**Driverless lifting base for hospital carts**

**Who needs it and why**
Hospital logistics departments move linen, meals and supplies in wheeled carts, mostly by hand. They want a low driverless vehicle that drives under a cart, lifts it off its wheels, carries it and sets it down. They run their own fleets and pay for every repair.

**Volume and cost**
- 500 a year
- A middle-priced product

**The carts**
- Flat steel underside, 350 to 360 mm above the floor
- 720 mm clear between the legs, 1,000 mm long; the vehicle may not stick out
- Up to 300 kg including load; centre of mass, once lifted, up to 900 mm high and within 50 mm of the lifting point
- Cart wheels at least 25 mm clear of the floor
- Lifting or lowering in under 10 s

**Driving**
- At least 1.1 m/s, loaded, on the level
- Ramps of 5 degrees, slower if need be
- Thresholds of 10 mm, loaded
- Turns on the spot within a 1.2 m circle
- 8 hours on a charge; charges itself

**Safety**
- ISO 3691-4; personnel protection to PL d
- Stops before it touches a person standing or lying in its path
- After a power failure the cart stays up. Staff can push the vehicle aside and get the cart down.

**Abuse and environment**
- Indoors; wiped daily with disinfectant; spills from carts
- People will step on it: 80 kg at any edge without tipping, and a stumble of 1.5 kN on a corner without damage

**Upkeep**
- No more than 160 kg, for the workshop hoist
- Routine repairs from above, with the vehicle on its own wheels
- Damaged outer parts can be changed singly

# The design

**A 350 mm ceiling and a tall load**

The cart fixes the envelope. I take 331 mm of height, which leaves 19 mm under the lowest cart, and 642 mm of width, which leaves 39 mm a side. Length is 900 mm.

The hard load case is a stop. With 300 kg centred 900 mm up, braking at 1.5 m/s² gives 300 × 1.5 × 0.82 = 369 N m about a pivot line 80 mm high. Whatever carries the frame at the front must therefore stand well ahead of the pad's middle.

Drive wheels, lift and pad share one line, 35 mm ahead of the middle. The battery lies behind the lift and most of the electronics lie in front. The furthest corner of the bumper then sweeps a radius of 523 mm when the robot turns on the spot.

**Keeping the drive wheels on the floor**

Two drive wheels between four castors on a rigid frame fail at the foot of a ramp. With castors 285 mm ahead and 365 mm behind, a 5 degree kink leaves the drive wheels hanging by 285 × tan 5° × 365/650 = 14 mm.

Sprung drive wheels would follow the kink, but their grip doesn't grow with the payload. A 5 mm step, taken from rest by two loaded front castors, needs about 840 N. At a friction of 0.7 that asks for 1.2 kN of spring force, nearly the whole weight of the empty robot.

So each drive wheel shares a rocker with a front castor, and a pivoted beam joins the rear castors. The frame stands on three pins and the payload presses on all six wheels. The rocker pins sit 149 mm ahead of the pad's middle. With the load 50 mm too far forward, the payload holds 300 × 9.81 × 0.099 = 291 N m, and the frame adds an estimated 245. That covers the stop. Rockers swing 4 degrees each way between polyurethane buffers.

Climbing 5 degrees at 430 kg takes 430 × 9.81 × (0.087 + 0.02) = 451 N, or 18 N m a wheel. A 400 W servo of 1.27 N m through a 20:1 hypoid reducer gives about 23 N m after losses; the reducer is rated at 60. The wheel's weight stays off the gears: a 25 mm axle runs in two 6005 bearings in its own housing. The wheel overhangs, so the outer bearing sees 775 N × 45/24 = 1.5 kN. A tyre that skids sideways with 0.7 × 775 = 540 N adds 540 × 80/24 = 1.8 kN, which makes about half of the bearing's static rating.

Braking is also limited to 23 N m a wheel. Downhill that leaves about 0.65 m/s², so ramps are taken at 0.8 m/s. The limit doesn't bind the spring brakes, which close if power fails on the move; their torque is still to be set against tipping and the lift screws' load.

**Lifting without tilting**

One central screw with guide rods is the cheap lift. In a stop, though, the load's centre is about 0.7 m above the carriage, and 450 N × 0.7 m = 315 N m would have to pass through two 42 mm guide bushes, with nearly 4 kN at each end of each bush.

Three Tr 20 × 4 screws on an 85 mm radius take the same moment axially over 127 mm. With the load 50 mm too far forward, the front two then carry about 2.8 kN each. In a reverse stop with the load 50 mm too far back, the single rear one carries about 4.6 kN, close to the 5 kN of a screw and nut. One toothed belt links them, so they cannot drift apart. Two 20 mm rods in plain bushes take mainly the side forces.

Lifting 3.06 kN at 40% efficiency takes 3,060 × 0.004 / (2π × 0.4) = 4.9 N m at the pulley. A 0.64 N m servo through a 20:1 planetary, itself good for 30 N m, gives about 11. At 3,000 rpm the pad climbs 10 mm/s. A lead angle of 4 degrees is self-locking, so neither a broken belt nor a dead battery drops the cart.

The price is play. In a hard stop the rear nut lifts through its clearance and the carriage tilts by a few milliradians. Whether the plain bushes tolerate that edge loading is to be tested.

**Seeing out from under a cart**

Two PL d laser scanners on opposite corners see all round. The castors fill the low corners. An upright scanner resting on a castor arm at full swing would still scan at about 205 mm. I open a slot between body and deck instead and scan at 264 mm. At 1.25 m/s the field needs 250 mm of response, 573 of braking, 300 of allowances and 228 from scanner to the front end of a carried cart: 1.35 m of the 3 m available.

The deck overhangs that slot, so a step on its corner must not reach a scanner. A 6.35 mm aluminium frame lies on two 40 × 20 bars of S355 and four steel supports. I estimate 150 MPa and 6.5 mm of drop under 1.5 kN, with 12 mm free.

**A skeleton and skin for 500 a year**

Stamping dies and castings don't pay at this volume. The frame is laser-cut S235: a 4.76 mm floor, flanged 3.04 mm ribs and 9.53 mm pivot lugs, with tabs on the main uprights, all welded. Pivot holes are reamed after welding. Lift base and carriage are 12.7 mm plate with all seats bored in one set-up. Axles and pins are C45, turned and ground; round posts and housings are turned from free-cutting steel.

Lift plate and deck frame are 6061. In steel they would add about 18 kg, which is more than half of the 27 kg between my budget of 133 kg and the limit.

The lower covers (shells, lips, side panels) are injection-moulded PC-ABS. The large shoulder, deck and pad covers are thermoformed from the same plastic in single-sided tools, then trimmed or routed; they need draft and generous radii. Bumpers are EPDM over a switch strip. The pad sits in a well with a foam wiper and two drains that let out under the robot.

**Leads, building and getting back in**

Leads run along the ribs through rubber-lined windows, with slack loops at the rockers and under the pad. Those for pad and deck unplug at three sockets in the top plate.

The frame is welded first. Rockers, beam, wheels and castors follow, then the bench-built lift, drivers, top plate with scanners, electronics tray, lower covers, battery, shoulder, deck and pad. Service reverses only the end of that: pad, deck and shoulder come off with four screws each. The battery, the front electronics and the wheel drivers then lift out through windows in the top plate, and the scanners stay levelled.

**Against the brief**

- Size: met. 900 × 642 × 331 mm. With the pad under a cart's middle, the rear ends only 15 mm inside the cart, so it has to park that accurately, which is to be tested. Turning circle 1.05 m without a cart. With one, the cart's own diagonal of at least √(1,000² + 720²) = 1,232 mm misses 1.2 m; does the buyer mean the vehicle alone?
- Cart wheels clear: met on a level floor. The pad reaches 411 mm, so 51 mm under the highest cart. Met by calculation at the foot of a ramp: with castors that trail by 27 mm, at least (535 − 293) × tan 5° = 21 mm are lost under the cart's front end, and at most 22, as the drive wheels reach the ramp. That leaves 29 of these 51 mm; to be tested. A stroke of 60 mm in place of 80 would leave only 9. The pad's skirt is long enough that its foot stays in the deck.
- Lift time: met, 80 mm in 8 s. A 25:1 reducer would take 80 / 8 = 10 s; 20:1 still gives 11 N m for the 4.9 needed.
- Speed: met by calculation, 150 rpm on 160 mm wheels, 1.25 m/s.
- Payload and its centre: the frame holds by calculation in a straight stop, but the rear screw isn't shown to in reverse: 4.6 of 5 kN leaves only 8% in hand, on estimated figures. It needs gentler braking in reverse or a stronger screw and nut. That and a stop in a bend, with the load off to one side, are to be tested. The controller keeps bends to 0.5 m/s² sideways, so 1.25 m/s needs a radius of 3.1 m. A load 50 mm too far out lies 105 mm inside the line from a rocker pin to the beam's pin and holds 300 × 9.81 × 0.105 = 309 N m; a reverse stop in such a bend takes 300 × 0.82 × (0.5 × 0.90 + 1.5 × 0.43) = 269.
- Ramps: met by calculation at 18 of 23 N m.
- Thresholds: missed from rest. 5 mm takes 840 × 0.08 / 2 = 34 N m a wheel, above the limit of 23; 10 mm needs more push than the treads grip, so the robot takes a run-up, still to be tested with the load 900 mm up and 50 mm too far forward. The controller backs it off by 300 mm, enough to reach 0.5 m/s at 0.42 m/s², and takes the step at that speed: ½ × 430 × 0.5² = 54 J for a 42 J climb. Each knock costs some of that, but over the 285 mm from castors to drive wheels the motors can add 2 × 23 / 0.08 × 0.285 = 164 J.
- Run time: met by calculation, 1,920 Wh × 0.9 / 168 W = 10.3 h. The two low scanners, at 6 W each, would leave 1,920 × 0.9 / 180 = 9.6 h; a pack of 1,536 Wh would then miss, at 7.7 h, and so would this one when aged to 80%: it has to be replaced before then or start larger. The 24 V supply gives 60 W, for 38 now and 50 with them. The average draw is an estimate; to be tested.
- Charging: two contacts at the rear; docking is to be tested.
- PL d: scanners and safety controller are rated for it; the whole chain down to the brakes is still to be assessed.
- Standing person: the field reaches far enough by calculation, but a carried cart's legs mask part of it; to be tested. Lying person: missed by the safety scanners at 264 mm; only cameras and bumpers watch below. The bumpers stand 5 mm proud and serve creeping speed only. ISO 3691-4 is missed with it, as its lying test piece of 200 mm diameter stays under the scan; the rest of the standard is still to be assessed. Each end needs a PL d scanner low enough to see a lying person; electronics and charging block have to give way, and whether there is room for them elsewhere is still to be checked.
- Power failure: the cart stays up, and a key releases the wheel brakes while the battery has charge. With a dead battery, pushing and lowering both need a spare pack at the rear socket; there is no hand crank. So every fleet comes with a spare pack, its lead for that socket and a charger that keeps it full. If the power board or the lift's driver fails, no pack gets the cart down; that stays open until the screws have a hand drive. The wheel brakes are released through the same power board, so they need a release by hand too.
- Stepping on it: 785 N at the front edge gives 202 N m against about 245 when empty. Two ballast plates in front of the rear wall, 3 kg in all, give 18 of these; without them only 25 would be in hand. Met there, with 43 in hand. At a rear corner, or toward the rear of a side, the frame may lean by up to 2 degrees, until the beam's buffer stops it. That and the 1.5 kN corner step are to be tested. The beam needs most of these 2 degrees: a 10 mm threshold under one castor turns it by 1.3, and a ramp met 20 degrees askew by 1.7. The controller takes ramps no further askew.
- Spills and disinfectant: to be tested.
- Mass: budgeted at 133 kg without the changes named here; even 10 kg over that leaves 17 for them. To be weighed.
- Service from above: met for the battery, the front electronics and the two wheel drivers. The drivers' outer screws lie 286 mm from the middle, so the top plate's side windows reach out to 297; at 285 they would leave these screws covered. Missed for the wheels and castors, for the lift belt and the lower covers, whose screws are reached from below on a hoist. Would the buyer accept a hoist for these?
- Single outer parts: met for lips, side panels and pad cover. Missed for bumpers, deck top and the three camera windows: each bumper is bonded to its shell, the deck's skin to its rim and each window to its cover, so those change together. All need screws or clips instead of glue, and the deck's joint then needs a seal against spills.
- Cost: not costed.

The model that follows has neither the low scanners nor the lift's hand drive and the brakes' release by hand, nor the unglued bumpers, deck skin and windows. Nor is the rear screw's load in a reverse stop settled. All this holds up its release.

design.py (build123d, millimetres) builds the pieces and their assembly, and ends with product, the parts list, where each made piece names the folder of its shop programs. Its other words: bodies: what moves as one, the first standing still; joins: how the copies of a body hold; joints: a tree, each at 0 in the pose drawn; stops: copies that meet at the end of a range; couples: gears, screws, belts and cables; rolls: how it runs on the floor; cables: drawn only; order: each copy with the way it comes from, and how far; show: about six seconds of the product at work; along: threaded on before the wire is fixed; carries: the load of its use; yearly: how many are made in a year; spec: the ratings, loads, sizes and flows of such a product; drives: what moves each axis; tools: tool points with their payload. Part 1 of 5:

FILE: design.py
"""Under-ride lifting robot base for hospital carts. The front is -y; the robot's left is +x."""
import functools
import math

from build123d import *


# ---- Plans: half width, half length, half of the straight side, radii of side blend, corner and end
HALF_W, HALF_L, STRAIGHT = 316, 445, 234
BODY = (HALF_W, HALF_L, STRAIGHT, 450, 100, 1500)
PANEL = (294, 374, 150, 700, 85, 3000)  # the deck's inset top
FRONT_SILL = (313, 414, 220, 450, 70, 4000)  # foot of the front lip, which runs back as a ramp
REAR_SILL = (313, 440, 230, 450, 97, 1500)
AXLE_Y = -35  # drive axle, lift and pad lie on this line

# ---- Heights of the skin
SILL_Z, BUMPER_Z0, BUMPER_Z1, SEAM_Z = 27, 45, 74, 203
SLOT_Z, HUMP_Z, PLINTH_Z = 219, 231, 252
DECK_Z, DECK_SEAM_Z, CREASE_Z, DECK_TOP, BROW_Z, PAD_TOP = 276, 295, 314, 322, 327, 331

# ---- Covers
WALL, GAP, DRAFT = 3, 0.4, 1
SLOPE = math.tan(math.radians(DRAFT))
COVE, SHUT_OFF = WALL / 2, 3.5  # radius of the mouldings' inside corners; lean of the edges along which a mould's halves shut
SHUT_SLOPE = math.tan(math.radians(SHUT_OFF))
BAND, BUMPER_PROUD, BUMPER_END, SHELL_END = 6, 5, 240, 262  # the bumper lies in a band that is set in by BAND
TONGUE = [(WALL + GAP, SEAM_Z - GAP, 0.6), (WALL + GAP, SEAM_Z + 2), (5.4, SEAM_Z + 2), (5.4, SEAM_Z - 2), (WALL, SEAM_Z - 4, COVE)]  # caught by the shoulder's rim
STAR_PITCH, STAR_Z, STAR_COLUMNS, STAR_WAIST, STAR_SLOPE = 15, 139, 17, 0.45, 0.16
STAR_ROWS = [(0, 18, 5), (17.5, 14, 4), (33, 11, 1), (45.5, 8, 0)]  # height off the middle, size, first column
SHELL_PEGS, PEG_D, PEG_Z, END_Y, LEAD_HOLE_X = (-120, -45, 45, 120), 7.5, 58, 423, 200  # behind the bumper
SHELL_TABS, REAR_SCREW_Z, REAR_TAB_Z = (-85, 85), 40, 35.2  # behind the lips
STOP_X, STOP_Z, STOP_Y, STOP_POCKET, STOP_HOLE = 205, 148, 398, 76, 22.3  # IEC 60947-5-1 hole; the head lies behind the bumper's line, in a pocket that takes a fist
KNOB_X, KNOB_Z, KNOB_Y, KNOB_POCKET = 112, 160, 420, 50  # main switch on the left, brake release on the right, both flush with the shell
RESCUE_X, RESCUE_Y, RESCUE_POCKET, RESCUE_TAIL = 54, 428, 38, 26  # socket for a spare pack, beside the main switch
BUTTON_Z, BUTTON_Y, BUTTON_HOLE = 168, 440, 19.2
DOCK_W, DOCK_H, DOCK_Z = 170, 36, 112  # charging block
SIDE_TAB_Y, SIDE_SCREW_X = 165, 297
LIP_SCREW_X, LIP_SCREW_IN, LIP_SIDE_SCREW = 100, 25, (296, 246)
LIP_HOLE, LIP_SLOT = 4.8, 2  # ISO 273 coarse; the outer two are slots, for the scatter of the moulding's width
STRIP_Z0, STRIP_SCREW_Y, STRIP_SCREW_Z, STRIP_SEAT_X = 76, 225, (92, 186), 305
HUMP_HALF, HUMP_FOOT = 146, 202
NECK_W, NECK_L, NECK_R = 282, 480, 40
SHOULDER_SCREWS = [(s * 183, AXLE_Y + e * 165) for s in (1, -1) for e in (1, -1)]
EYE_X, EYE_Z, EYE_Y, EYE_W, EYE_H, EYE_LEAN = 124, 218, -432.6, 38, 14, 32.3  # shoulder cameras
EYE_OPEN_W, EYE_OPEN_H, EYE_OPEN_R, EYE_OPEN_IN = 30, 9, 10, 9  # the cover is open up to the window's glue land; a disc cutter leaves the radius
EYE_LENSES, EYE_LENS_Z, EYE_SETBACK = (-8, 8), EYE_Z - 0.5, 2.6  # the lenses stand in that opening
PLINTH_X, PLINTH_Y, PLINTH_D0, PLINTH_D1, PLINTH_BOSS_R = 228, 318, 108, 100, 41
PLINTH_LAND = 1.2  # the foot of a plinth's wall stands upright, so that its gate is cut off flush
SCANNER_SIDE, SCANNER_H, SCANNER_R = 80, 86, 2  # Leuze RSL 200 series, the smallest class of PL d scanner
SCANNER_BODY, SCANNER_WINDOW, SCANNER_HEAD = 52, 24, (66, 78)  # heights of its square body and its window; diameters at the window's foot and top
SCANNER_BACK, SCANNER_PLAY = 16, 1  # it stands behind the plinth's middle, so that its front corners lie inside the round
HOOD_HALF, HOOD_CORNER_Y, HOOD_BACK, HOOD_FLAT, HOOD_R, HOOD_BOSS_Y = 46, 62, 78, 16, 8, 66  # the plinth's back covers the scanner's rear corners
HOOD_PEGS, HOOD_PEG_D, HOOD_PEG_HOLE = [(s * (PLINTH_D0 / 2 - 1.25), 0) for s in (1, -1)], 1.6, 2.5  # two tapered pegs under its wall locate it
DECK_IN, DECK_UNDERCUT, APRON_Y = 4, 14, 215
APRON_END_R, APRON_END_OUT = 20, 6  # the aprons' ends are scooped
LEDGE, LAP_Z, TRAY_NOTCH, SIGHT = 12, DECK_TOP - WALL / 2, 8, 32  # half lap of rim and skin, step behind the aprons, half of the camera's notch
TRAY_TRIM = 30  # only so wide a band of the tray is cut level: its dishes stand higher than its edge
RELIEF_D0, RELIEF_D1, RELIEF_H = 112, 88, 22  # the tray is dished up over each scanner
BROW_HALF, BROW_FOOT = 108, 178
RECESS_Y, RECESS_TOP, RECESS_FOOT, RECESS_LEAN = -428, 43, 58, 3
WINDOW_W, WINDOW_H, WINDOW_Z = 84, 15, 286
PAD_W, PAD_L, PAD_R, PAD_Z = 268, 488, 35, 319
SKIRT_W, SKIRT_L, SKIRT_R, SKIRT_Z, SKIRT_WALL = 216, 436, 20, 226, 2.2
SKIRT_SCREWS = [(s * 94, e * 130) for s in (1, -1) for e in (1, -1)] + [(0, e * 201) for e in (1, -1)]
WIPER_IN, WIPER_W, WIPER_T = 2.6, 10, 9  # on the floor of the well, round the skirt; its free sizes
DRAINS, SPOUT_D, DRAIN_D, DRAIN_WALL = [(s * 120, 122) for s in (1, -1)], 8, 12, 1  # from the well to under the floor
MAGNET_D, MAGNET_H, KEEPER_T, PAD_MAGNETS = 15, 5, 1.6, [(s * 100, e * 205) for s in (1, -1) for e in (1, -1)]  # they hold the pad's cover
DECK_FRAME_Z, DECK_BEAM, DECK_BEAM_W, DECK_BEAM_X, DECK_BEAM_L = 302, 20, 40, 133, 790
DECK_BEAM_SCREWS, DECK_POST_X = (-375, -300, -120, 50, 250, 310, 375), 123
DECK_POSTS = [(s * DECK_POST_X, AXLE_Y + e * 175) for s in (1, -1) for e in (1, -1)]
BLOCK_D, BLOCK_SEAT_Z, DECK_SCREW_ROOM = 22, DECK_TOP - WALL + 0.5, 12
DECK_BLOCKS = [(s * 245, y) for s in (1, -1) for y in (-260, 0, 260)] + [(s * 90, e * 335) for s in (1, -1) for e in (1, -1)]
TRAY_SCREWS = [(s * x, e * y) for s in (1, -1) for e in (1, -1) for x, y in ((250, 130), (165, 385))]

# ---- Stock sheet
T15, T23, T30, T48, T64, T79, T95, T127 = 1.52, 2.28, 3.04, 4.76, 6.35, 7.94, 9.53, 12.7
CLEAR = {3: 3.4, 4: 4.5, 5: 5.5, 6: 6.6, 8: 9}  # clearance holes, ISO 273
CORE = {3: 2.5, 4: 3.3, 5: 4.2, 6: 5, 8: 6.8, 18: 17}  # tap drills
PITCH = {3: 0.5, 4: 0.7, 5: 0.8, 6: 1, 8: 1.25, 10: 1, 12: 1, 15: 1, 18: 1, 19: 1, 22: 1.5}
PILOT = {2.9: 2.3, 4.2: 3.3}  # cored holes for thread-forming screws

# ---- Running gear
WHEEL_D, WHEEL_W, TRACK, TREAD = 160, 50, 560, 7.5
AXLE_Z = WHEEL_D / 2
CASTOR_X, FRONT_CASTOR_Y, REAR_CASTOR_Y, CASTOR_ROOM = 220, -320, 330, 76
FLOOR_Z = SILL_Z + WALL
FLOOR_TOP = FLOOR_Z + T48
RIB_X, LID_TOP = 140, 196  # inner face of the side ribs, top of the top plate
RIB_TOP = LID_TOP - T30
LIFT_PLATE_Z, DECK_FRAME_TOP = PAD_TOP - WALL - T95, DECK_FRAME_Z + T64
WELL_Z = DECK_FRAME_TOP + 0.5  # under the floor of the pad's well

# ---- Frame and suspension
TAB, TAB_PLAY = 24, 0.2
RIB_FLANGE, RIB_END_Y, RIB_TABS, LID_SCREWS_Y, LID_SCREW_X = 28, 290, (-236, -60, 190), (-355, -235, -60, 110, 265), 158
CROSS_Y, CROSS_HALF, CROSS_TABS, HALVING_Z = -200, 303, (-180, 0, 180), 110
ROCKER_X, PIVOT_Y, PIVOT_Z, ARM_FOOT = 222, -184, 80, 52  # the pins are the frame's front tipping line; further forward, the drive wheels would lose their grip
SWING, BEAM_SWING = 4, 2  # at the foot of a 5 degree ramp a rocker turns 3.6; if it is met 20 degrees askew, the beam turns 1.7
PIN_D, BUSH_D, BUSH_FLANGE, HUB_D, HUB_SEAT, HUB_Z0, HUB_Z1 = 20, 23, 1.5, 38, 32, -10, 50
LUG_FACES = (HUB_Z0 - BUSH_FLANGE - 0.25 - T95, HUB_Z1 + BUSH_FLANGE + 0.25)  # along the pin, from the arm's inner face; the lugs are welded against a gauge of this width
KEEPER_Z, KEEPER_PITCH, KEEPER_RISE, PIN_FLAT = LUG_FACES[1] + T95, 28, 16, 6
LUG_BAR, LUG_BAR_END = 14, 290  # under the lugs' noses
PROP_X, PROP_W, PROP_Y, PROP_FOOT = 108, 16, DECK_POSTS[0][1] + 8.5, 62  # under the top plate, at each rear deck support
BUFFER_D, BUFFER_H, BUFFER_STUD, BUFFER_X, BUFFER_ARM, BEAM_ARM = 20, 10, 6, 230.5, 239, 118  # the arms are measured from the pins
BRACKET_Y, JAW_LOW, JAW_HIGH, BRACKET_TOP, BRACKET_POST = PIVOT_Y + BUFFER_ARM, FLOOR_TOP + 12, 142, 184, (244, 306)
BRACKET_FEET, BRACKET_SCREW_ZS, BRACKET_THREAD = (256, 294), (152, 174), 15
RAIL_Z, RAIL_W, RAIL_IN, RAIL_POST = 94, 24, WALL + 1, (293, 257)  # behind the shells' corners, above the castors' wheels
BEAM_Y = REAR_CASTOR_Y - T127 / 2
CASTOR_H, CASTOR_D, CASTOR_TRAIL, CASTOR_HOLES, CASTOR_PAD = 100, 75, 27, (61.5, 51.5), (84, 72)
HATCH, HATCH_LAP, HATCH_SCREWS_Y = (99, -182, 78), 6, (-140, -50, 40)  # under the belt: half width, front, rear
MOTOR_WINDOW, MOTOR_WINDOW_Y = (22, 38, 5), 133  # a wheel motor's tail dips into the floor as the buffer gives: half sizes, corner radius
RIB_WAY, WALL_WAY, WAY_R = (42, 22), (26, 22), 12  # half sizes of the cable ways

# ---- Wheel drive, along the axle from the rocker's inner face
SPIGOT_D, DRIVE_PCD, AXLE_D, STUB_D = 56, 76, 25, 20
BEARING_D, BEARING_W, BEARINGS_Z = 47, 12, (7, 31)  # 6005-2RS
HOUSING_Z0, HOUSING_FLANGE_Z, HOUSING_Z1 = 3.7, T127 + 10, 48.7
STUB_Z, WEB_Z0, WEB_Z1, RIM_Z0, RIM_BORE = -58, 49.5, 78, TRACK / 2 - WHEEL_W / 2 - ROCKER_X, 133
GROOVE_W, GROOVE_DEPTH, GROOVE_PITCH, ANCHORS, ANCHOR_D, ANCHOR_DEPTH = 5, 2, 32, 12, 8, 4  # the tread fills two grooves and a ring of holes in the rim
WHEEL_KEY, STUB_KEY = (8, 7, 25, 4, 63.5), (6, 6, 32, 3.5, -30)  # DIN 6885 A: width, height, length, depth in the shaft, middle
CAP_D, CAP_T = 36, 6
REDUCER_W, REDUCER_SIDE, MOTOR_REACH, HYPOID, WHEEL_RATIO = 66, 72, 70, 10, 20
SERVO_SIDE, SERVO_SPIGOT, SERVO_PCD, SERVO_SHAFT, SERVO_FLANGE = 60, 50, 70, 14, 8  # 60 mm servo flange
DRIVE_MOTOR_L, LIFT_MOTOR_L, PLANETARY_L, LIFT_RATIO = 135, 115, 85, 20

# ---- Lift, about its own axis
STROKE, LEAD, SCREW_D, SCREW_L, SCREW_CIRCLE = 80, 4, 20, 160, 85  # Tr 20 x 4, ISO 2904: at 4 degrees of lead it holds the load without belt or brake
OVERRUN = 1  # the hard stops stand this far beyond each end of the stroke
LEAD_SCREWS = [(SCREW_CIRCLE * math.cos(math.radians(a)), SCREW_CIRCLE * math.sin(math.radians(a))) for a in (90, 210, 330)]
GUIDES, COLUMNS = [(78, 40), (-78, 40)], [(s * 73, e * 88) for s in (1, -1) for e in (1, -1)]  # the columns stand outside the limit switches' free zone, IEC 60947-5-2
FEET = [(s * 120, y) for s in (1, -1) for y in (-135, 105)]
POST_D, POST_SPIGOT, POST_SPIGOT_L, FOOT_H, COLUMN_L, ROD_D = 25, 16, 11, 38, 174, 20
FACED_T = 12  # base and carriage under their spot faces, which are milled square with the bores
BASE_Z = FLOOR_TOP + FOOT_H
BASE_TOP, BASE_FACE = BASE_Z + FACED_T, BASE_Z + T127
CARRIAGE_TOP = LIFT_PLATE_Z - COLUMN_L
CARRIAGE_Z = CARRIAGE_TOP - FACED_T
THRUST_D, THRUST_W, JOURNAL, CARTRIDGE_SPIGOT, CARTRIDGE_PCD, SHOULDER_RISE = 32, 9, 15, 42, 62, 16  # 7002 angular-contact pair
NUT_D, NUT_PCD, NUT_FLOAT = 36, 47, 1  # a nut finds its screw before it is tightened
GUIDE_BUSH_D, GUIDE_BUSH_L, GUIDE_FLANGE, GUIDE_PCD = 32, 42, 8, 43
SLEEVE_L = round(CARRIAGE_TOP + GUIDE_FLANGE - GUIDE_BUSH_L - BASE_TOP - OVERRUN, 1)
ROD_L = SLEEVE_L + GUIDE_BUSH_L + STROKE + 2 * OVERRUN
BELT_L, BELT_W, BELT_PITCH, PULLEY_TEETH, PULLEY_HUB = 650, 15, 5, 30, 8  # HTD 5M
PULLEY_R = PULLEY_TEETH * BELT_PITCH / 2 / math.pi
PULLEY_Z = BASE_TOP + SHOULDER_RISE - 58
MOTOR_SPAN = (BELT_L - PULLEY_TEETH * BELT_PITCH) / 2 - SCREW_CIRCLE * math.sqrt(3)
LIFT_MOTOR_Y = LEAD_SCREWS[1][1] - math.sqrt(MOTOR_SPAN ** 2 - LEAD_SCREWS[1][0] ** 2)
MOTOR_PLATE_SCREWS = [(s * 46, e * 24) for s in (1, -1) for e in (1, -1)]
LIFT_OPENING, BATTERY_OPENING = (110, -190), (128, 160, 380)  # one window in the top plate: half width, front, rear
CARRIAGE_END, SWITCH_X, SWITCH_Y = 111, 78, -123
SWITCH_SETTING = 3  # the carriage's edge reaches the middle of a switch at each end of the stroke; slots set it this far either way
SWITCH_ZS = (CARRIAGE_Z, CARRIAGE_Z + T127 + STROKE)
CART_SENSOR_Y = 150
EDGE_W, EDGE_T, EDGE_LEAD = 12, 4, (20, 180)  # the safety edge under the pad's rim, and where its lead comes down

# ---- Electrics
BATTERY, BATTERY_Y, BATTERY_EAR, BATTERY_SCREW_YS = (208, 204, 144), 194, 18, (190, 280)
BATTERY_SOCKETS = [(60, 115, 30), (0, 115, 26), (-60, 115, 14)]  # on its rear face: power, charge, CAN
DRIVER, DRIVERS = (60, 90, 46), [(263, 127), (-263, 127), (-88, -300)]
COMPUTER, COMPUTER_AT = (120, 90, 45), (-50, -355)
SAFETY, SAFETY_AT = (84, 90, 48), (62, -355)
CONTACTOR, CONTACTOR_AT = (44, 34, 52), (55, -352)
RESISTOR, RESISTOR_AT = (34, 56, 20), (-186, 212)
POWER_BOARD, POWER_AT, MOTION_BOARD, MOTION_AT, BOARD_T, BOARD_POST = (168, 112), (34, -264), (130, 56), (-20, -258), 1.6, 10
POWER_HOLES = [(79, 31), (-79, 51), (-79, -51), (79, -51), (4, -38), (4, 23)]  # all under the top plate's window; the last two behind the rows of plugs
LED_BOARD, LED_PLUG = (40, 108), (-6, 0)
POWER_PLUGS = {"battery": (60, 42), "contactor": (36, 42), "left": (12, 42), "right": (-12, 42), "lift": (-36, 42),
               "safety": (58, -48), "left brake": (38, -48), "right brake": (26, -48), "computer": (12, -48), "motion": (-8, -48), "fan": (-26, -48),
               "release": (-42, -48), "button": (-60, -48)}
MOTION_PLUGS = {"light 1": (48, 20), "light 2": (36, 20), "upper limit": (22, 20), "lower limit": (8, 20), "cart": (-6, 20), "light 3": (-36, 20), "light 4": (-48, 20),
                "supply": (43, -20), "computer": (-12, -20), "battery": (-30, -20), "drivers": (-46, -20)}
SHELF_POSTS, SHELF_RISE = [(126, -298), (126, -340), (-126, -258), (-126, -340)], 80
SHELF_FRONT, SHELF_REAR, SHELF_EAR, SHELF_NOTCH, SHELF_SLIDE = -411, -227, 9, (52, -284), 22  # the tray slides back, then lifts out through the top plate
SHELF_Z = FLOOR_TOP + SHELF_RISE
SHELF_TOP = SHELF_Z + T48
VENT_Y, VENT_Z, FAN_PITCH, SPEAKER_PITCH = -372, 152, 50, 42
ANTENNAS = [(s * 74, -360) for s in (1, -1)]  # on the lid
LID_OPENING, LID_NECK, LID_LAP = (RIB_X - 3, -390, -224), (108, -203), 4  # over the boards: half width, front, rear; between the deck supports: half width, rear
ELECTRONICS_LID_SCREWS = [(s * x, y) for s in (1, -1) for x, y in ((85, -398), (60, -196.5))]
GROMMETS, GROMMET_HOLE = [(s * 60, -420) for s in (1, -1)], 16  # for the shoulder cameras' leads
NECK_SOCKETS = [(-124, 105), (124, 105), (124, -165)]  # cart sensor, pad's edge, deck camera
LEVELLERS, LEVELLER_H, SCANNER_PITCH, SCANNER_SCREW_ROOM = [(-10, 50), (50, -10), (-48, -48)], 1, 40, 10
SCANNER_PLUGS, PLUG_RISE, PLUG_D, PLUG_DROP = [(x, SCANNER_SIDE / 2 + 22) for x in (14, 32)], 7.5, 14.5, 30  # angled M12, IEC 61076-2-101: supply and safety lines; Ethernet
SCANNER_Z = LID_TOP + LEVELLER_H + T30
CAMERA_BACK_Y, CAMERA_RISE, CAMERA_PITCH, CAMERA_FOOT = -404, 18, 20, 12
EYE_BODY, EYE_BARREL = (32, 10), (6, 6)  # a shoulder camera's width and depth; its lenses' diameter and length
CONTACT_X, CONTACT_SIZE, CONTACT_PITCH, CONTACT_SINK, DOCK_T, DOCK_SCREW_X = 38, (44, 22), 24, 7, 20, 74
POLE_D, POLE_L, TERMINAL_T, CONE_WASHER_T = 10, 16, 0.8, 1.2  # a brass sleeve leads from each contact through the block to its terminal

MIN = (Align.CENTER, Align.CENTER, Align.MIN)
MAX = (Align.CENTER, Align.CENTER, Align.MAX)
SIDES = (1, -1)
UP, DOWN, LEFT, RIGHT, FRONT, REAR = (0, 0, 1), (0, 0, -1), (1, 0, 0), (-1, 0, 0), (0, -1, 0), (0, 1, 0)


# ======== Shapes that many pieces start from

def outline(plan, inset=0.0, z=0.0):
    """The plan's outline, set in by inset: straight sides, then three tangent arcs to the middle of each end."""
    half_w, half_l, straight, r_side, r_corner, r_end = plan
    side, end = Vector(half_w - r_side, straight), Vector(0, half_l - r_end)
    a, b, way = r_side - r_corner, r_end - r_corner, side - end
    along = (b * b - a * a + way.length ** 2) / (2 * way.length)
    way = way.normalized()
    corner = end + way * along + Vector(way.Y, -way.X) * math.sqrt(b * b - along * along)
    u0, u1, u2 = Vector(1, 0), (corner - side).normalized(), (corner - end).normalized()
    quarter = [side + u0 * (r_side - inset), side + (u0 + u1).normalized() * (r_side - inset), corner + u1 * (r_corner - inset),
               corner + (u1 + u2).normalized() * (r_corner - inset), corner + u2 * (r_corner - inset)]
    half = [(p.X, p.Y) for p in quarter] + [(0, half_l - inset)] + [(-p.X, p.Y) for p in quarter[::-1]]
    edges = []
    for s in SIDES:
        p = [(s * x, s * y, z) for x, y in half]
        edges += [Edge.make_three_point_arc(*p[k:k + 3]) for k in range(0, 10, 2)] + [Edge.make_line(p[-1], (p[-1][0], -p[-1][1], z))]
    return Wire(edges)


def hull(*rows):
    """A solid through outlines. A row is (inset, z), and may add its edge's radius and a plan other than the body's."""
    rows = [(*r, *(0, BODY)[len(r) - 2:]) for r in rows]
    solid = Solid.make_loft([outline(plan, inset, z) for inset, z, _, plan in rows], ruled=True)
    for _, z, radius, _ in rows:
        if radius:
            solid = solid.fillet(radius, [e for e in solid.edges() if abs((e @ 0).Z - z) + abs((e @ 1).Z - z) < 1e-4])
    return solid


def rounded_polygon(points):
    """A face through (u, v) or (u, v, corner radius)."""
    with BuildSketch(mode=Mode.PRIVATE) as face:
        turn = sum(a[0] * b[1] - a[1] * b[0] for a, b in zip(points, [*points[1:], points[0]]))
        Polygon(*[p[:2] for p in points[::1 if turn > 0 else -1]], align=None)
        for p in points:
            if len(p) > 2 and p[2]:
                fillet(face.vertices().sort_by_distance((p[0], p[1], 0))[0], p[2])
    return face.face()


def pane(half_u, half_v, radius):
    return rounded_polygon([(u * half_u, v * half_v, radius) for u, v in ((1, 1), (-1, 1), (-1, -1), (1, -1))])


def front_path(inset=0.0):
    return Wire([e for e in outline(BODY, inset).edges() if (e @ 0.5).Y < -STRAIGHT])


def round_the_front(section):
    """A section of (inset, z) points swept round the front end, from one straight side to the other."""
    path = front_path()
    start = min((path @ 0, path @ 1), key=lambda p: p.X)
    return Solid.sweep(Plane(start, (1, 0, 0), (0, -1, 0)) * rounded_polygon(section), path)


def block(x0, x1, y0, y1, z0, z1):
    return Solid.make_box(abs(x1 - x0), abs(y1 - y0), abs(z1 - z0), Plane((min(x0, x1), min(y0, y1), min(z0, z1))))


def peg(at, way, d, length, draft=DRAFT):
    """A round boss or cored hole of diameter d at its free end, which widens along way."""
    far = d + 2 * length * math.tan(math.radians(draft))
    plane = Plane(at, z_dir=way)
    return Solid.make_cone(d / 2, far / 2, length, plane) if draft else Solid.make_cylinder(d / 2, length, plane)


def cushion(w, l, r, *rows, y=0.0):
    """A solid through rounded rectangles; a row is (inset, z)."""
    wires = [Pos(0, y, z) * Wire.make_rect(w - 2 * i, l - 2 * i) for i, z in rows]
    return Solid.make_loft([wire.fillet_2d(r - i, wire.vertices()) for wire, (i, _) in zip(wires, rows)], ruled=True)


def bell(half, foot, top, low, radius, y0, y1):
    """A hump along y: flat at top as far as half, down to low at foot."""
    face = rounded_polygon([(-foot, low - 30), (foot, low - 30), (foot, low), (half, top, radius), (-half, top, radius), (-foot, low)])
    return Solid.extrude(Plane.XZ.offset(-y0) * face, (0, y1 - y0, 0))


def web(a, b, z_root, z_tip, root=2.0):
    """A drafted rib from a to b."""
    way = (Vector(*b) - Vector(*a))
    plane = lambda z: Plane(((a[0] + b[0]) / 2, (a[1] + b[1]) / 2, z), way, (0, 0, 1))
    less = 2 * abs(z_root - z_tip) * SLOPE
    return Solid.make_loft([Wire.make_rect(way.length, root, plane(z_root)), Wire.make_rect(way.length - less, root - less, plane(z_tip))], ruled=True)


def square(pitch_u, pitch_v=None):
    """Four places about a middle."""
    return [(u * pitch_u / 2, v * (pitch_v or pitch_u) / 2) for u, v in ((1, 1), (-1, 1), (-1, -1), (1, -1))]


def on_circle(pcd):
    return square(pcd / math.sqrt(2))


def moved(points, by):
    return [(x + by[0], y + by[1]) for x, y in points]


def turned(outside, inside=()):
    """The half section of a turned piece; outside and inside are (diameter, z), both from the lower end up."""
    inside = inside or [(0, outside[0][1]), (0, outside[-1][1])]
    return Plane.XZ * rounded_polygon([(d / 2, z) for d, z in [*outside, *inside[::-1]]])


def tapped(thread, z, way, depth):
    """A blind tapped hole on the axis from the end at z, with its countersink and the tap drill's run-on."""
    core, deep = CORE[thread] / 2, depth + thread * 0.6
    section = [(0, 0), (thread / 2 + 0.4, 0), (thread / 2, 0.4), (thread / 2, depth), (core, depth), (core, deep), (0, deep + core * math.tan(math.radians(20)))]
    return Solid.revolve(Plane.XZ * rounded_polygon([(r, z + way * h) for r, h in section]), 360, Axis.Z)


def angle_section(foot, leg, t):
    """A bent angle with its heel at the origin, the foot along u and the leg along v; the inside radius is t."""
    return rounded_polygon([(0, 0, 2 * t), (foot, 0), (foot, t), (t, t, t), (t, leg), (0, leg)])


def holes(points, d, plane=Plane.XY, depth=T127):
    return [peg(plane.from_local_coords((u, v, 0)), plane.z_dir, d, depth, 0) for u, v in points]


# ======== Lower body covers

def stars():
    """The graded four-pointed dimples of the front shell: shallow pyramids, evenly spaced along the face."""
    path, dimples = front_path(), []
    for rise, size, first in STAR_ROWS:
        for column in range(first, STAR_COLUMNS + 1, 2):
            r = size / 2 * min(1, 1 - (column - 13) * 0.1)
            rim = [Vector(1.5 * r * (STAR_WAIST if k % 2 else 1), 0, r * STAR_SLOPE / 2).rotate(Axis.Z, 45 * k) for k in range(8)]
            star = Solid(Shell([Face(Wire.make_polygon(rim))] + [Face(Wire.make_polygon([b, a, (0, 0, -r * STAR_SLOPE)])) for a, b in zip(rim, rim[1:] + rim[:1])])).fix()
            for along, z in sorted({(s * column * STAR_PITCH, STAR_Z + e * rise) for s in SIDES for e in SIDES}):
                t = 0.5 + along / path.length
                way = path % t * math.copysign(1, (path % t).X)
                dimples.append(Plane(path @ t + Vector(0, 0, z), way, (way.Y, -way.X, 0)) * star)
    return dimples


REAR_SEATS = ([((s * STOP_X, -STOP_Y, STOP_Z), STOP_POCKET, STOP_HOLE) for s in SIDES] + [((-s * KNOB_X, -KNOB_Y, KNOB_Z), KNOB_POCKET, STOP_HOLE) for s in SIDES]
              + [((-RESCUE_X, -RESCUE_Y, KNOB_Z), RESCUE_POCKET, STOP_HOLE), ((0, -BUTTON_Y, BUTTON_Z), 30, BUTTON_HOLE)])


def strip_notch(more=0.0):
    """Room for the light strips. Its foot falls at the mould's shut-off angle"""
    foot = STRIP_Z0 - GAP - more
    return Solid.extrude(Plane.YZ.offset(-400) * rounded_polygon([(-SHELL_END - more, foot), (-200, foot - (SHELL_END - 200) * SHUT_SLOPE), (-200, 300), (-SHELL_END - more, 300)]), (800, 0, 0))


FRONT_SCREW_Y, TAB_DRAFT = T95 / 2 - END_Y, 0.17


def arch(x, half, y, foot, length):
    """Round at the pegs' height and straight below; it widens toward -y."""
    face = rounded_polygon([(x - half, foot), (x + half, foot), (x + half, PEG_Z + half, half - 0.5), (x - half, PEG_Z + half, half - 0.5)])
    return Solid.extrude_taper(Plane.XZ.offset(-y) * face, (0, -length, 0), -SHUT_OFF)


def roots_on(face, edges):
    """Those of the edges that lie all along on the face."""
    return [e for e in edges if all(face.distance_to(e @ u) < 0.01 for u in (0.25, 0.75))]


def pocket(at, d, wall=0.0):
    """A button's pocket with its floor at at, open toward -y; with wall, the cup round it."""
    cup = peg(Vector(at) + (0, wall, 0), FRONT, d + 2 * wall, 45, 2)
    return cup.fillet(COVE + wall / 2, cup.faces().sort_by(Axis.Y)[-1].edges())


def make_end_shell(rear, drilled=True):
    """Drawn at the front; the rear one is turned about. Bosses and pockets all lie along y."""
    face = [(BAND, BUMPER_Z0), (BAND, BUMPER_Z1 - 4, COVE), (0, BUMPER_Z1 + 1), (0, SEAM_Z - GAP)]
    back = [(WALL, BUMPER_Z1 + 2.5, COVE), (BAND + WALL, BUMPER_Z1 - 2.5, COVE + WALL), (BAND + WALL, BUMPER_Z0)]
    with BuildPart() as shell:
        add(round_the_front(face + TONGUE + back))
        add(strip_notch(), mode=Mode.SUBTRACT)
        add(block(-400, 400, -BUMPER_END, 0, 0, 300), mode=Mode.SUBTRACT)
        band, wells = hull((BAND + 1, BUMPER_Z0), (BAND + 1, BUMPER_Z1)), [Vector(x, -END_Y, PEG_Z) for x in SHELL_PEGS]
        wall_back, band_back = (hull((inset, 0), (inset, SEAM_Z)).shell() for inset in (WALL, BAND + WALL))
        add([peg(at, (0, -1, 0), 15, 20) & band for at in wells] + [peg(at + (0, 4.5, 0), (0, -1, 0), PEG_D, 5) for at in wells])  # they pass knocks to the frame
        fillet(roots_on(band_back, shell.edges(Select.NEW)), COVE)
        add([peg(at - (0, WALL, 0), (0, -1, 0), 10, 30) for at in wells] + [peg(at + (0, 4.5, 0), (0, -1, 0), 3.5, 8) for at in wells], mode=Mode.SUBTRACT)
        add(peg((LEAD_HOLE_X, -HALF_L + 35, PEG_Z), (0, -1, 0), 6, 25), mode=Mode.SUBTRACT)  # for the switch strip's lead
        if rear:
            for x in SHELL_TABS:  # the screws go in under the bumper, once the lip is off
                add([arch(x, 8, -END_Y, 0, 20) & band, arch(x, 8, -END_Y, 0, WALL) & block(-400, 400, -500, 0, REAR_TAB_Z, SEAM_Z)])
                fillet([e for e in roots_on(band_back, shell.edges(Select.NEW)) if (e @ 0.5).Z > BUMPER_Z0 + 1], COVE)
                recess = arch(x, 5, -END_Y - WALL, 0, 30)
                add([recess.fillet(COVE / 2, recess.faces().sort_by(Axis.Y)[-1].edges().sort_by(Axis.Z)[1:]), peg((x, -END_Y, REAR_SCREW_Z), (0, -1, 0), CLEAR[4], WALL, 0)], mode=Mode.SUBTRACT)
            for at, d, hole in REAR_SEATS:
                add(pocket(at, d, WALL) & hull((1, BUMPER_Z1 + 10), (1, SEAM_Z)))
                fillet(roots_on(wall_back, shell.edges(Select.NEW)), COVE / 2)
                add([pocket(at, d), peg(at, (0, 1, 0), hole, WALL, 0)], mode=Mode.SUBTRACT)
            with BuildSketch(Plane.XZ.offset(END_Y)):
                with Locations((0, DOCK_Z)):
                    RectangleRounded(DOCK_W + 2, DOCK_H + 2, 7)
            extrude(amount=30, taper=-DRAFT, mode=Mode.SUBTRACT)
        else:
            add(stars(), mode=Mode.SUBTRACT)
            for x in SHELL_TABS:  # screwed under the front wall, once the lip is off
                root = Plane.XZ.offset(END_Y + 15) * Pos(x, BUMPER_Z0 + (WALL + TAB_DRAFT) / 2) * pane(10, (WALL + TAB_DRAFT) / 2, 0)
                add(Solid.extrude_taper(root, (0, 28, 0), 0.6) & band)
                if drilled:
                    add(peg((x, FRONT_SCREW_Y, BUMPER_Z0), (0, 0, 1), CLEAR[4], WALL, 0), mode=Mode.SUBTRACT)
    return shell.part


def make_front_shell():
    return make_end_shell(False)


def make_rear_shell():
    return make_end_shell(True)


def make_side_panel(drilled=True):
    """The left one; turned about, it is the right one."""
    section = [(WALL, SILL_Z), (0, SILL_Z, 1.5), (0, BUMPER_Z1 - 0.5), (0.4, BUMPER_Z1 + 1), (0, BUMPER_Z1 + 2.5), (0, SEAM_Z - GAP), *TONGUE]
    inner = HALF_W - WALL
    with BuildPart() as panel:
        with BuildSketch(Plane.XZ):
            add(rounded_polygon([(HALF_W - i, *rest) for i, *rest in section]))
        extrude(amount=STRAIGHT, both=True)
        for s in SIDES:  # tabs that are screwed under the floor
            with BuildSketch(Plane.YZ.offset(inner + 0.3)):
                with Locations((s * SIDE_TAB_Y, SILL_Z + WALL / 2 + 0.05)):
                    Rectangle(32, WALL + 0.1)
            extrude(amount=SIDE_SCREW_X - 8 - inner, taper=0.6)
            if drilled:
                add(peg((SIDE_SCREW_X, s * SIDE_TAB_Y, SILL_Z), (0, 0, 1), CLEAR[4], WALL + 1, 0), mode=Mode.SUBTRACT)
        ribs = [((-215, z), (215, z)) for z in (60, 180)] + [((y, 60), (y, 180)) for y in (-210, -130, 130, 210)]
        add([Plane.YZ * web(a, b, inner + 0.2, inner - 4, 1.8) for a, b in ribs])
        seats = [(STRIP_SEAT_X, s * STRIP_SCREW_Y, z) for s in SIDES for z in STRIP_SCREW_Z]
        add([peg(at, (1, 0, 0), 6.5, inner + 0.2 - STRIP_SEAT_X) for at in seats])
        add([peg(at, (1, 0, 0), PILOT[2.9], inner - STRIP_SEAT_X, 0) for at in seats], mode=Mode.SUBTRACT)
    return panel.part


def diffuser_section():
    """A lit face between side panel and shell, on a web and a flange that is screwed behind the panel."""
    y0, y1, seat, t = STRAIGHT + GAP, SHELL_END - GAP, STRIP_SEAT_X, 2
    web_in, lip_in = y0 + t - 0.5, y1 - t + 0.3  # from here the inner faces lean at the mould's shut-off angle
    web_end, lip_end = HALF_W - 0.1 - t, HALF_W - 1.4 - t
    return [(seat - t, STRIP_SCREW_Y - 7), (seat, STRIP_SCREW_Y - 7), (seat, y0, t / 2), (HALF_W, y0 + 0.2), (HALF_W - 1.5, y1 - 0.1), (seat + 3, y1), (seat + 3, lip_in),
            (lip_end, lip_in - (lip_end - seat - 3) * SHUT_SLOPE, t / 2), (web_end, web_in + (web_end - seat + t) * SHUT_SLOPE, t / 2), (seat - t, web_in, 1.5 * t)]


STRIP_MID = sum(STRIP_SCREW_Z) / 2


def make_light_diffuser():
    """About its own middle height, so that it fits either end of a panel."""
    with BuildPart() as diffuser:
        with BuildSketch():
            add(rounded_polygon(diffuser_section()))
        extrude(amount=STRIP_MID - STRIP_Z0, both=True)
        with BuildSketch(Plane.YZ.offset(STRIP_SEAT_X - 2)):
            Rectangle(2 * HALF_L, 2 * (STRIP_MID - STRIP_Z0))
        extrude(amount=15, taper=DRAFT, mode=Mode.INTERSECT)
        add([peg((STRIP_SEAT_X, STRIP_SCREW_Y, z - STRIP_MID), (-1, 0, 0), CLEAR[3], 2, 0) for z in STRIP_SCREW_Z], mode=Mode.SUBTRACT)
    return diffuser.part


def lip_screws(sill):
    return [(s * x, -y) for s in SIDES for x, y in ((LIP_SCREW_X, sill[1] - LIP_SCREW_IN), LIP_SIDE_SCREW)]


def lip_body(sill, wall=0.0):
    top = BUMPER_Z0 + 2
    return hull((wall, SILL_Z + wall, 0, sill), (1.5 + wall, top - 5 + wall * 0.8), (1.4 + wall, top))


def lip_room(sill):
    """The inside of a lip, rounded where flange, ramp and rim meet"""
    room = (lip_body(sill, WALL) & block(-400, 400, -500, -200, 0, 60)).solid()
    corners = [e for e in room.edges() if abs((e @ 0).Z - (e @ 1).Z) < 1e-4 and (e @ 0.5).Z < BUMPER_Z0 and (e @ 0.5).Y < -201]
    return room.fillet(COVE, corners)


def make_lip(sill, castor_y):
    """Drawn at the front; its flange is screwed under the floor."""
    with BuildPart() as lip:
        add(lip_body(sill))
        add(lip_room(sill), mode=Mode.SUBTRACT)
        add([block(-400, 400, -STRAIGHT - GAP, 500, 0, 60), block(-400, 400, -500, 0, BUMPER_Z0, 60)], mode=Mode.SUBTRACT)
        add(hull((28, SILL_Z - 1, 0, sill), (27.8, SILL_Z + 8, 0, sill)), mode=Mode.SUBTRACT)
        add([peg((s * CASTOR_X, -castor_y, SILL_Z), (0, 0, 1), 2 * CASTOR_ROOM - 4, 10) for s in SIDES], mode=Mode.SUBTRACT)
        with BuildSketch(Plane.XY.offset(SILL_Z)):
            with Locations(*lip_screws(sill)[0::2]):
                Circle(LIP_HOLE / 2)
            with Locations(*lip_screws(sill)[1::2]):
                SlotCenterToCenter(LIP_SLOT, LIP_HOLE)
        extrude(amount=WALL, mode=Mode.SUBTRACT)
    return lip.part


def make_front_lip():
    return make_lip(FRONT_SILL, -FRONT_CASTOR_Y)


def make_rear_lip():
    return make_lip(REAR_SILL, REAR_CASTOR_Y)


def make_bumper():
    """A rubber channel that lies on the switch strip; its two lips are bonded into the shell's band. It guards the creep under a cart and into the dock; at speed the scanners do."""
    out, z0, z1 = -BUMPER_PROUD, BUMPER_Z0, BUMPER_Z1
    section = [(BAND, z0), (out, z0, 4), (out, z1, 4), (BAND / 5, z1), (BAND, z1 - 4, COVE), (BAND, z1 - 5.5), (out + WALL, z1 - 4, 1), (out + WALL, z0 + WALL, 1), (BAND, z0 + WALL)]
    with BuildPart() as bumper:
        add(round_the_front(section))
        add(block(-400, 400, -STRAIGHT - 2, 0, 0, 100), mode=Mode.SUBTRACT)
        add((round_the_front([(out + 1, z0 + 2), (out + 1, z1 - 3), (BAND - 1.5, z1 - 3.5), (BAND - 1.5, z0 + 2)]) & block(-400, 400, -STRAIGHT - 5, -STRAIGHT - 2, 0, 100)).solids())  # closed ends
    return bumper.part


# ======== Shoulder and plinths

def hump(wall=0.0):
    return bell(HUMP_HALF, HUMP_FOOT + 6, HUMP_Z - 0.3 - wall, SEAM_Z + 1.5 - 1.1 * wall, 60 - wall, -500, 500)


def shoulder_body(wall=0.0):
    """The slot's floor with its sloping edge, the hump along the middle and the neck; with wall, the room inside."""
    steep = hull((wall - 0.3, SEAM_Z - 10), (wall, SEAM_Z + 3.5 - 0.3 * wall, 6 - wall), (15.5 + wall * 0.55, HUMP_Z - wall, 6 - wall))
    floor = hull((-6, SEAM_Z - 15), (-6, SEAM_Z + 1.5 - 1.15 * wall), (20 + 0.25 * wall, SLOT_Z - wall, 14 - wall))
    neck = cushion(NECK_W, NECK_L, NECK_R, (wall - 1, SEAM_Z + 5), (wall + 2, DECK_Z + 10 - wall), y=AXLE_Y)
    body = (steep & floor.fuse(hump(wall))).fuse(neck)
    root = [e for e in body.edges() if all(abs((e @ u).Z - HUMP_Z + wall) < 2.5 and abs((e @ u).X) < NECK_W / 2 + 1 and abs((e @ u).Y - AXLE_Y) < NECK_L / 2 + 1 for u in (0, 1))]
    return body.fillet(3 + wall, root)


def eye_place(s, z):
    """Upright, through the middle of a shoulder window; its -y looks out."""
    return Pos(s * EYE_X, EYE_Y, z) * Rot(0, 0, s * math.degrees(math.asin(EYE_X / BODY[5])))


def eye_plane(s):
    """The seat of a shoulder window; its normal points out."""
    return Plane(eye_place(s, EYE_Z) * Rot(90 - EYE_LEAN, 0, 0))


def eye_opening(s):
    """Cut level through the leaning wall, it leaves the cameras their whole 87 by 58 degrees."""
    return eye_place(s, EYE_Z - EYE_OPEN_H / 2) * Pos(0, EYE_OPEN_IN - 2 * EYE_OPEN_R) * pane(EYE_OPEN_W / 2, 2 * EYE_OPEN_R, EYE_OPEN_R)


def plinth_place(sx, sy):
    """Its +y, where the gate leaves its mark, points toward the neck."""
    return Pos(sx * PLINTH_X, sy * PLINTH_Y, SLOT_Z) * Rot(0, 0, math.degrees(math.atan2(sx, -sy)))


CORNERS = [(sx, sy) for sx in SIDES for sy in SIDES]
SCANNER_CORNERS = [(1, -1), (-1, 1)]
PLINTH_BOSSES, HOOD_BOSSES = [(s * PLINTH_BOSS_R, 0) for s in SIDES], [(0, -PLINTH_BOSS_R), (0, HOOD_BOSS_Y)]
PLINTH_SCREWS = [plinth_place(*c) * Pos(*b) for c in CORNERS for b in (HOOD_BOSSES if c in SCANNER_CORNERS else PLINTH_BOSSES)]


def scanner_place(corner, z):
    """On a scanner's axis; its +y points toward the neck."""
    return plinth_place(*corner) * Pos(0, SCANNER_BACK, z - SLOT_Z)


def scanner_room(play):
    return pane(SCANNER_SIDE / 2 + play, SCANNER_SIDE / 2 + play, SCANNER_R + play)


def scanner_opening(corner):
    return scanner_place(corner, SLOT_Z - WALL) * scanner_room(2 * SCANNER_PLAY)


SHOULDER_HOLES = SHOULDER_SCREWS + [tuple(place.position)[:2] for place in PLINTH_SCREWS]
SHOULDER_PEG_HOLES = [tuple((plinth_place(*c) * Pos(*p)).position)[:2] for c in SCANNER_CORNERS for p in HOOD_PEGS]

def make_shoulder_cover():
    with BuildPart() as cover:
        add(shoulder_body())
        add(shoulder_body(WALL), mode=Mode.SUBTRACT)
        add([block(-400, 400, -500, 500, 150, SEAM_Z), block(-400, 400, -500, 500, DECK_Z - GAP, 400)], mode=Mode.SUBTRACT)
        add([peg((x, y, SLOT_Z), (0, 0, -1), CLEAR[4], WALL + 1, 0) for x, y in SHOULDER_HOLES], mode=Mode.SUBTRACT)
        add([peg((x, y, SLOT_Z), DOWN, HOOD_PEG_HOLE, WALL + 1, 0) for x, y in SHOULDER_PEG_HOLES], mode=Mode.SUBTRACT)
        for corner in SCANNER_CORNERS:
            extrude(scanner_opening(corner), HUMP_Z - SLOT_Z + WALL, dir=UP, mode=Mode.SUBTRACT)
        for s in SIDES:
            extrude(eye_opening(s), EYE_OPEN_H, dir=UP, mode=Mode.SUBTRACT)
    return cover.part


def make_shoulder_window():
    with BuildPart() as window:
        with BuildSketch():
            SlotOverall(EYE_W, EYE_H)
        extrude(amount=1.5)
    return window.part


def hump_under_plinth():
    """One corner of the hood follows the hump's slope and stays clear of it, so that the plinth seats on the flat alone."""
    return plinth_place(*SCANNER_CORNERS[0]).inverse() * hump(-GAP)


def plinth_body(wall=0.0):
    height = PLINTH_Z - SLOT_Z
    foot = [(0, -1), (PLINTH_D0 / 2 - wall, -1)] if wall else [(0, 0), (PLINTH_D0 / 2, 0), (PLINTH_D0 / 2 - PLINTH_LAND * SLOPE, PLINTH_LAND)]
    section = [*foot, (PLINTH_D1 / 2 - wall, height - wall, 4.5 - wall), (0, height - wall)]
    return Solid.revolve(Plane.XZ * rounded_polygon(section), 360, Axis.Z)


def hooded_body(wall=0.0):
    """A scanner's plinth: the same round, blended into a hood on the side toward the neck; with wall, the room inside."""
    height = PLINTH_Z - SLOT_Z - wall
    half = [(HOOD_HALF - wall, 0, 0), (HOOD_HALF - wall, HOOD_CORNER_Y - wall * 2 / 3, HOOD_R - wall), (HOOD_FLAT - wall / 5, HOOD_BACK - wall, HOOD_R - wall)]
    hood = Solid.extrude_taper(mirrored(half), (0, 0, height), DRAFT)
    body = Solid.make_cone(PLINTH_D0 / 2 - wall, PLINTH_D1 / 2 - wall, height).fuse(hood).clean()
    body = body.fillet(HOOD_R + wall, [e for e in body.edges() if e.bounding_box().size.Z > 1 and 1 < e.center().Y < HOOD_HALF])
    return body.fillet(4.5 - wall, body.faces().sort_by(Axis.Z)[-1].edges())


def make_plinth(scanner):
    height = PLINTH_Z - SLOT_Z
    body, bosses = (hooded_body, HOOD_BOSSES) if scanner else (plinth_body, PLINTH_BOSSES)
    with BuildPart() as plinth:
        add(body())
        add(body(2.5), mode=Mode.SUBTRACT)
        add([peg((x, y, 0), (0, 0, 1), 7.5, height - 2, 0.5) for x, y in bosses])
        add([peg((x, y, top), (0, 0, -1), d, top, 0.5) for x, y in bosses for top, d in ((height - 2.2, PILOT[4.2] - 0.1), (height - 14, CLEAR[4]))], mode=Mode.SUBTRACT)  # a stepped core
        if scanner:
            extrude(Pos(0, SCANNER_BACK) * scanner_room(SCANNER_PLAY), height, dir=UP, mode=Mode.SUBTRACT)
            add(hump_under_plinth(), mode=Mode.SUBTRACT)
            add([peg((x, y, -WALL), UP, HOOD_PEG_D, WALL, 5) for x, y in HOOD_PEGS])
    return plinth.part


def make_scanner_plinth():
    return make_plinth(True)


def make_plain_plinth():
    return make_plinth(False)


# ======== Deck and pad

def tray_body(wall=0.0):
    """The deck's underside: a chamfered pan with the camera's recess in its front edge, and room over the scanners."""
    top = DECK_SEAM_Z + 10
    lean = (DECK_UNDERCUT - DECK_IN) / (DECK_SEAM_Z - DECK_Z)
    pan = hull((DECK_UNDERCUT + 0.6 * wall, DECK_Z + wall, 6 - wall), (DECK_IN - 10 * lean + 1.13 * wall, top))
    rows = [(RECESS_FOOT + 0.6 * wall, DECK_Z - 1, RECESS_Y + wall), (RECESS_TOP + 0.6 * wall, top + 1, RECESS_Y + wall - 31 * math.tan(math.radians(RECESS_LEAN)))]
    plans = [Pos(0, 0, z) * rounded_polygon([(-x, y, 4 + wall), (x, y, 4 + wall), (x + 18 + 0.75 * wall, y - 24 - wall), (-x - 18 - 0.75 * wall, y - 24 - wall)]) for x, z, y in rows]
    recess = Solid.make_loft([plan.outer_wire() for plan in plans], ruled=True)
    floor = DECK_Z + wall
    dish = rounded_polygon([(0, floor), (RELIEF_D0 / 2 + 0.5 * wall, floor), (RELIEF_D1 / 2 + 0.5 * wall, floor + RELIEF_H, 6 + wall), (0, floor + RELIEF_H)])
    pan = pan.cut(recess, *[scanner_place(corner, 0) * Solid.revolve(Plane.XZ * dish, 360, Axis.Z) for corner in SCANNER_CORNERS])
    return pan.fillet(9 - wall, [e for wire in pan.faces().sort_by(Axis.Z)[0].inner_wires() for e in wire.edges()])


def neck_opening():
    return Pos(0, AXLE_Y, DECK_Z) * pane(NECK_W / 2 - 6, NECK_L / 2 - 6, NECK_R - 6)


def make_deck_tray():
    with BuildPart() as tray:
        add(tray_body())
        add(tray_body(WALL), mode=Mode.SUBTRACT)
        extrude(Face(outline(BODY, -WALL, DECK_SEAM_Z - GAP), [outline(BODY, TRAY_TRIM, DECK_SEAM_Z - GAP)]), RELIEF_H, dir=UP, mode=Mode.SUBTRACT)
        add(block(-400, 400, -APRON_Y - 1, APRON_Y + 1, DECK_SEAM_Z - TRAY_NOTCH, 400), mode=Mode.SUBTRACT)  # behind the rim's aprons
        extrude(neck_opening(), WALL, dir=(0, 0, 1), mode=Mode.SUBTRACT)
        add(block(-SIGHT, SIGHT, RECESS_Y - 3, RECESS_Y + 5, WINDOW_Z - 4, DECK_SEAM_Z), mode=Mode.SUBTRACT)
        add([peg((x, y, DECK_Z), (0, 0, 1), CLEAR[4], WALL, 0) for x, y in TRAY_SCREWS], mode=Mode.SUBTRACT)
    return tray.part


def make_deck_window():
    with BuildPart() as window:
        with BuildSketch():
            SlotOverall(WINDOW_W, WINDOW_H)
        extrude(amount=2)
    return window.part


def rim_body(wall=0.0):
    """The deck's edge: an upright wall, a slope up to the top skin, and the brow over the camera."""
    low = DECK_Z - 10
    upright = hull((DECK_IN - 0.6 + wall, low), (DECK_IN + 0.4 + wall, CREASE_Z - 2.5 - 0.4 * wall, 8 - wall), (DECK_IN + 16 + 0.4 * wall, BROW_Z - wall, 8 - wall))
    slope = hull((-2, low - 1), (-2, CREASE_Z - 0.5 - wall), (-3, DECK_TOP - wall, 0, PANEL))
    run = [(-HALF_L - 5, BROW_Z + 0.5), (-HALF_L + 28, BROW_Z - 0.5, 100), (-PANEL[1] - 4, DECK_TOP - 0.3), (-PANEL[1] - 4, low + 5), (-HALF_L - 5, low + 5)]
    brow = bell(BROW_HALF, BROW_FOOT + 12, BROW_Z - 0.8 - wall, CREASE_Z - 3 - wall, 150, -500, 0) & Solid.extrude(Plane.YZ.offset(-250) * Pos(0, -wall) * rounded_polygon(run), (500, 0, 0))
    return upright & slope.fuse(brow)


APRON_CUT = (HALF_W - DECK_IN + APRON_END_OUT, APRON_Y + APRON_END_R - 2)


def make_deck_rim():
    with BuildPart() as rim:
        add(rim_body())
        add(rim_body(WALL), mode=Mode.SUBTRACT)
        add([block(-400, 400, -500, 500, 200, DECK_Z)] + [block(-400, 400, e * APRON_CUT[1], e * 500, 200, DECK_SEAM_Z) for e in SIDES], mode=Mode.SUBTRACT)
        add([peg((s * APRON_CUT[0], e * APRON_CUT[1], DECK_SEAM_Z), (0, 0, -1), 2 * APRON_END_R, 30, 0) for s, e in CORNERS], mode=Mode.SUBTRACT)
        extrude(Face(outline(PANEL, 0, LAP_Z)), WALL, dir=(0, 0, 1), mode=Mode.SUBTRACT)
        extrude(Face(outline(PANEL, LEDGE, LAP_Z)), WALL, dir=(0, 0, -1), mode=Mode.SUBTRACT)
    return rim.part


def skin_body(wall=0.0):
    """What lies under the top skin's face, or under its back: a flat with a well for the pad."""
    floor = WELL_Z + WALL - wall
    well = cushion(PAD_W, PAD_L, PAD_R, (-1.7 - 0.85 * wall, floor), (-2.6 - wall, DECK_TOP + 1), y=AXLE_Y)
    well = well.fillet(2 + wall, well.edges().group_by(Axis.Z)[0])
    flat = block(-320, 320, -400, 400, floor - 20, DECK_TOP - wall).cut(well)
    return flat.fillet(4 - 0.6 * wall, flat.faces().sort_by(Axis.Z)[-1].inner_wires()[0].edges())


def skirt_opening():
    return Pos(0, AXLE_Y, DECK_FRAME_Z) * pane(SKIRT_W / 2 + 2, SKIRT_L / 2 + 2, SKIRT_R + 2)


def make_deck_skin():
    with BuildPart() as skin:
        add(hull((1, DECK_FRAME_Z, 0, PANEL), (1, DECK_TOP + 1, 0, PANEL)) & skin_body())
        add(skin_body(WALL), mode=Mode.SUBTRACT)
        extrude(Face(outline(PANEL, 0, LAP_Z), [outline(PANEL, LEDGE + 0.5, LAP_Z)]), WALL, dir=(0, 0, -1), mode=Mode.SUBTRACT)
        extrude(skirt_opening(), 10, dir=(0, 0, 1), mode=Mode.SUBTRACT)
        add([peg((x, y, DECK_FRAME_Z), UP, d, 10, 0) for d, places in ((DECK_SCREW_ROOM, DECK_POSTS), (SPOUT_D, DRAINS)) for x, y in places], mode=Mode.SUBTRACT)  # for plugs and spouts
        add([peg((x, y, BLOCK_SEAT_Z), (0, 0, -1), BLOCK_D + 1, 1, 0) for x, y in DECK_BLOCKS], mode=Mode.SUBTRACT)
    return skin.part


SPOUT_L, DRAIN_L = round(WELL_Z + WALL - DECK_Z - 0.5), round(DECK_FRAME_Z - DECK_BEAM - 1 - SILL_Z)


def make_drain_spout():
    """Cemented in flush with the well's floor; it ends inside a drain pipe, so that the deck lifts off freely."""
    with BuildPart() as spout:
        Cylinder((SPOUT_D - 0.1) / 2, SPOUT_L, align=MAX)
        Hole(SPOUT_D / 2 - DRAIN_WALL)
    return spout.part


def make_drain_pipe():
    """Bonded into the floor and steadied by the top plate; it lets out under the robot, clear of the wheels."""
    with BuildPart() as pipe:
        Cylinder(DRAIN_D / 2, DRAIN_L, align=MIN)
        Hole(DRAIN_D / 2 - DRAIN_WALL)
    return pipe.part
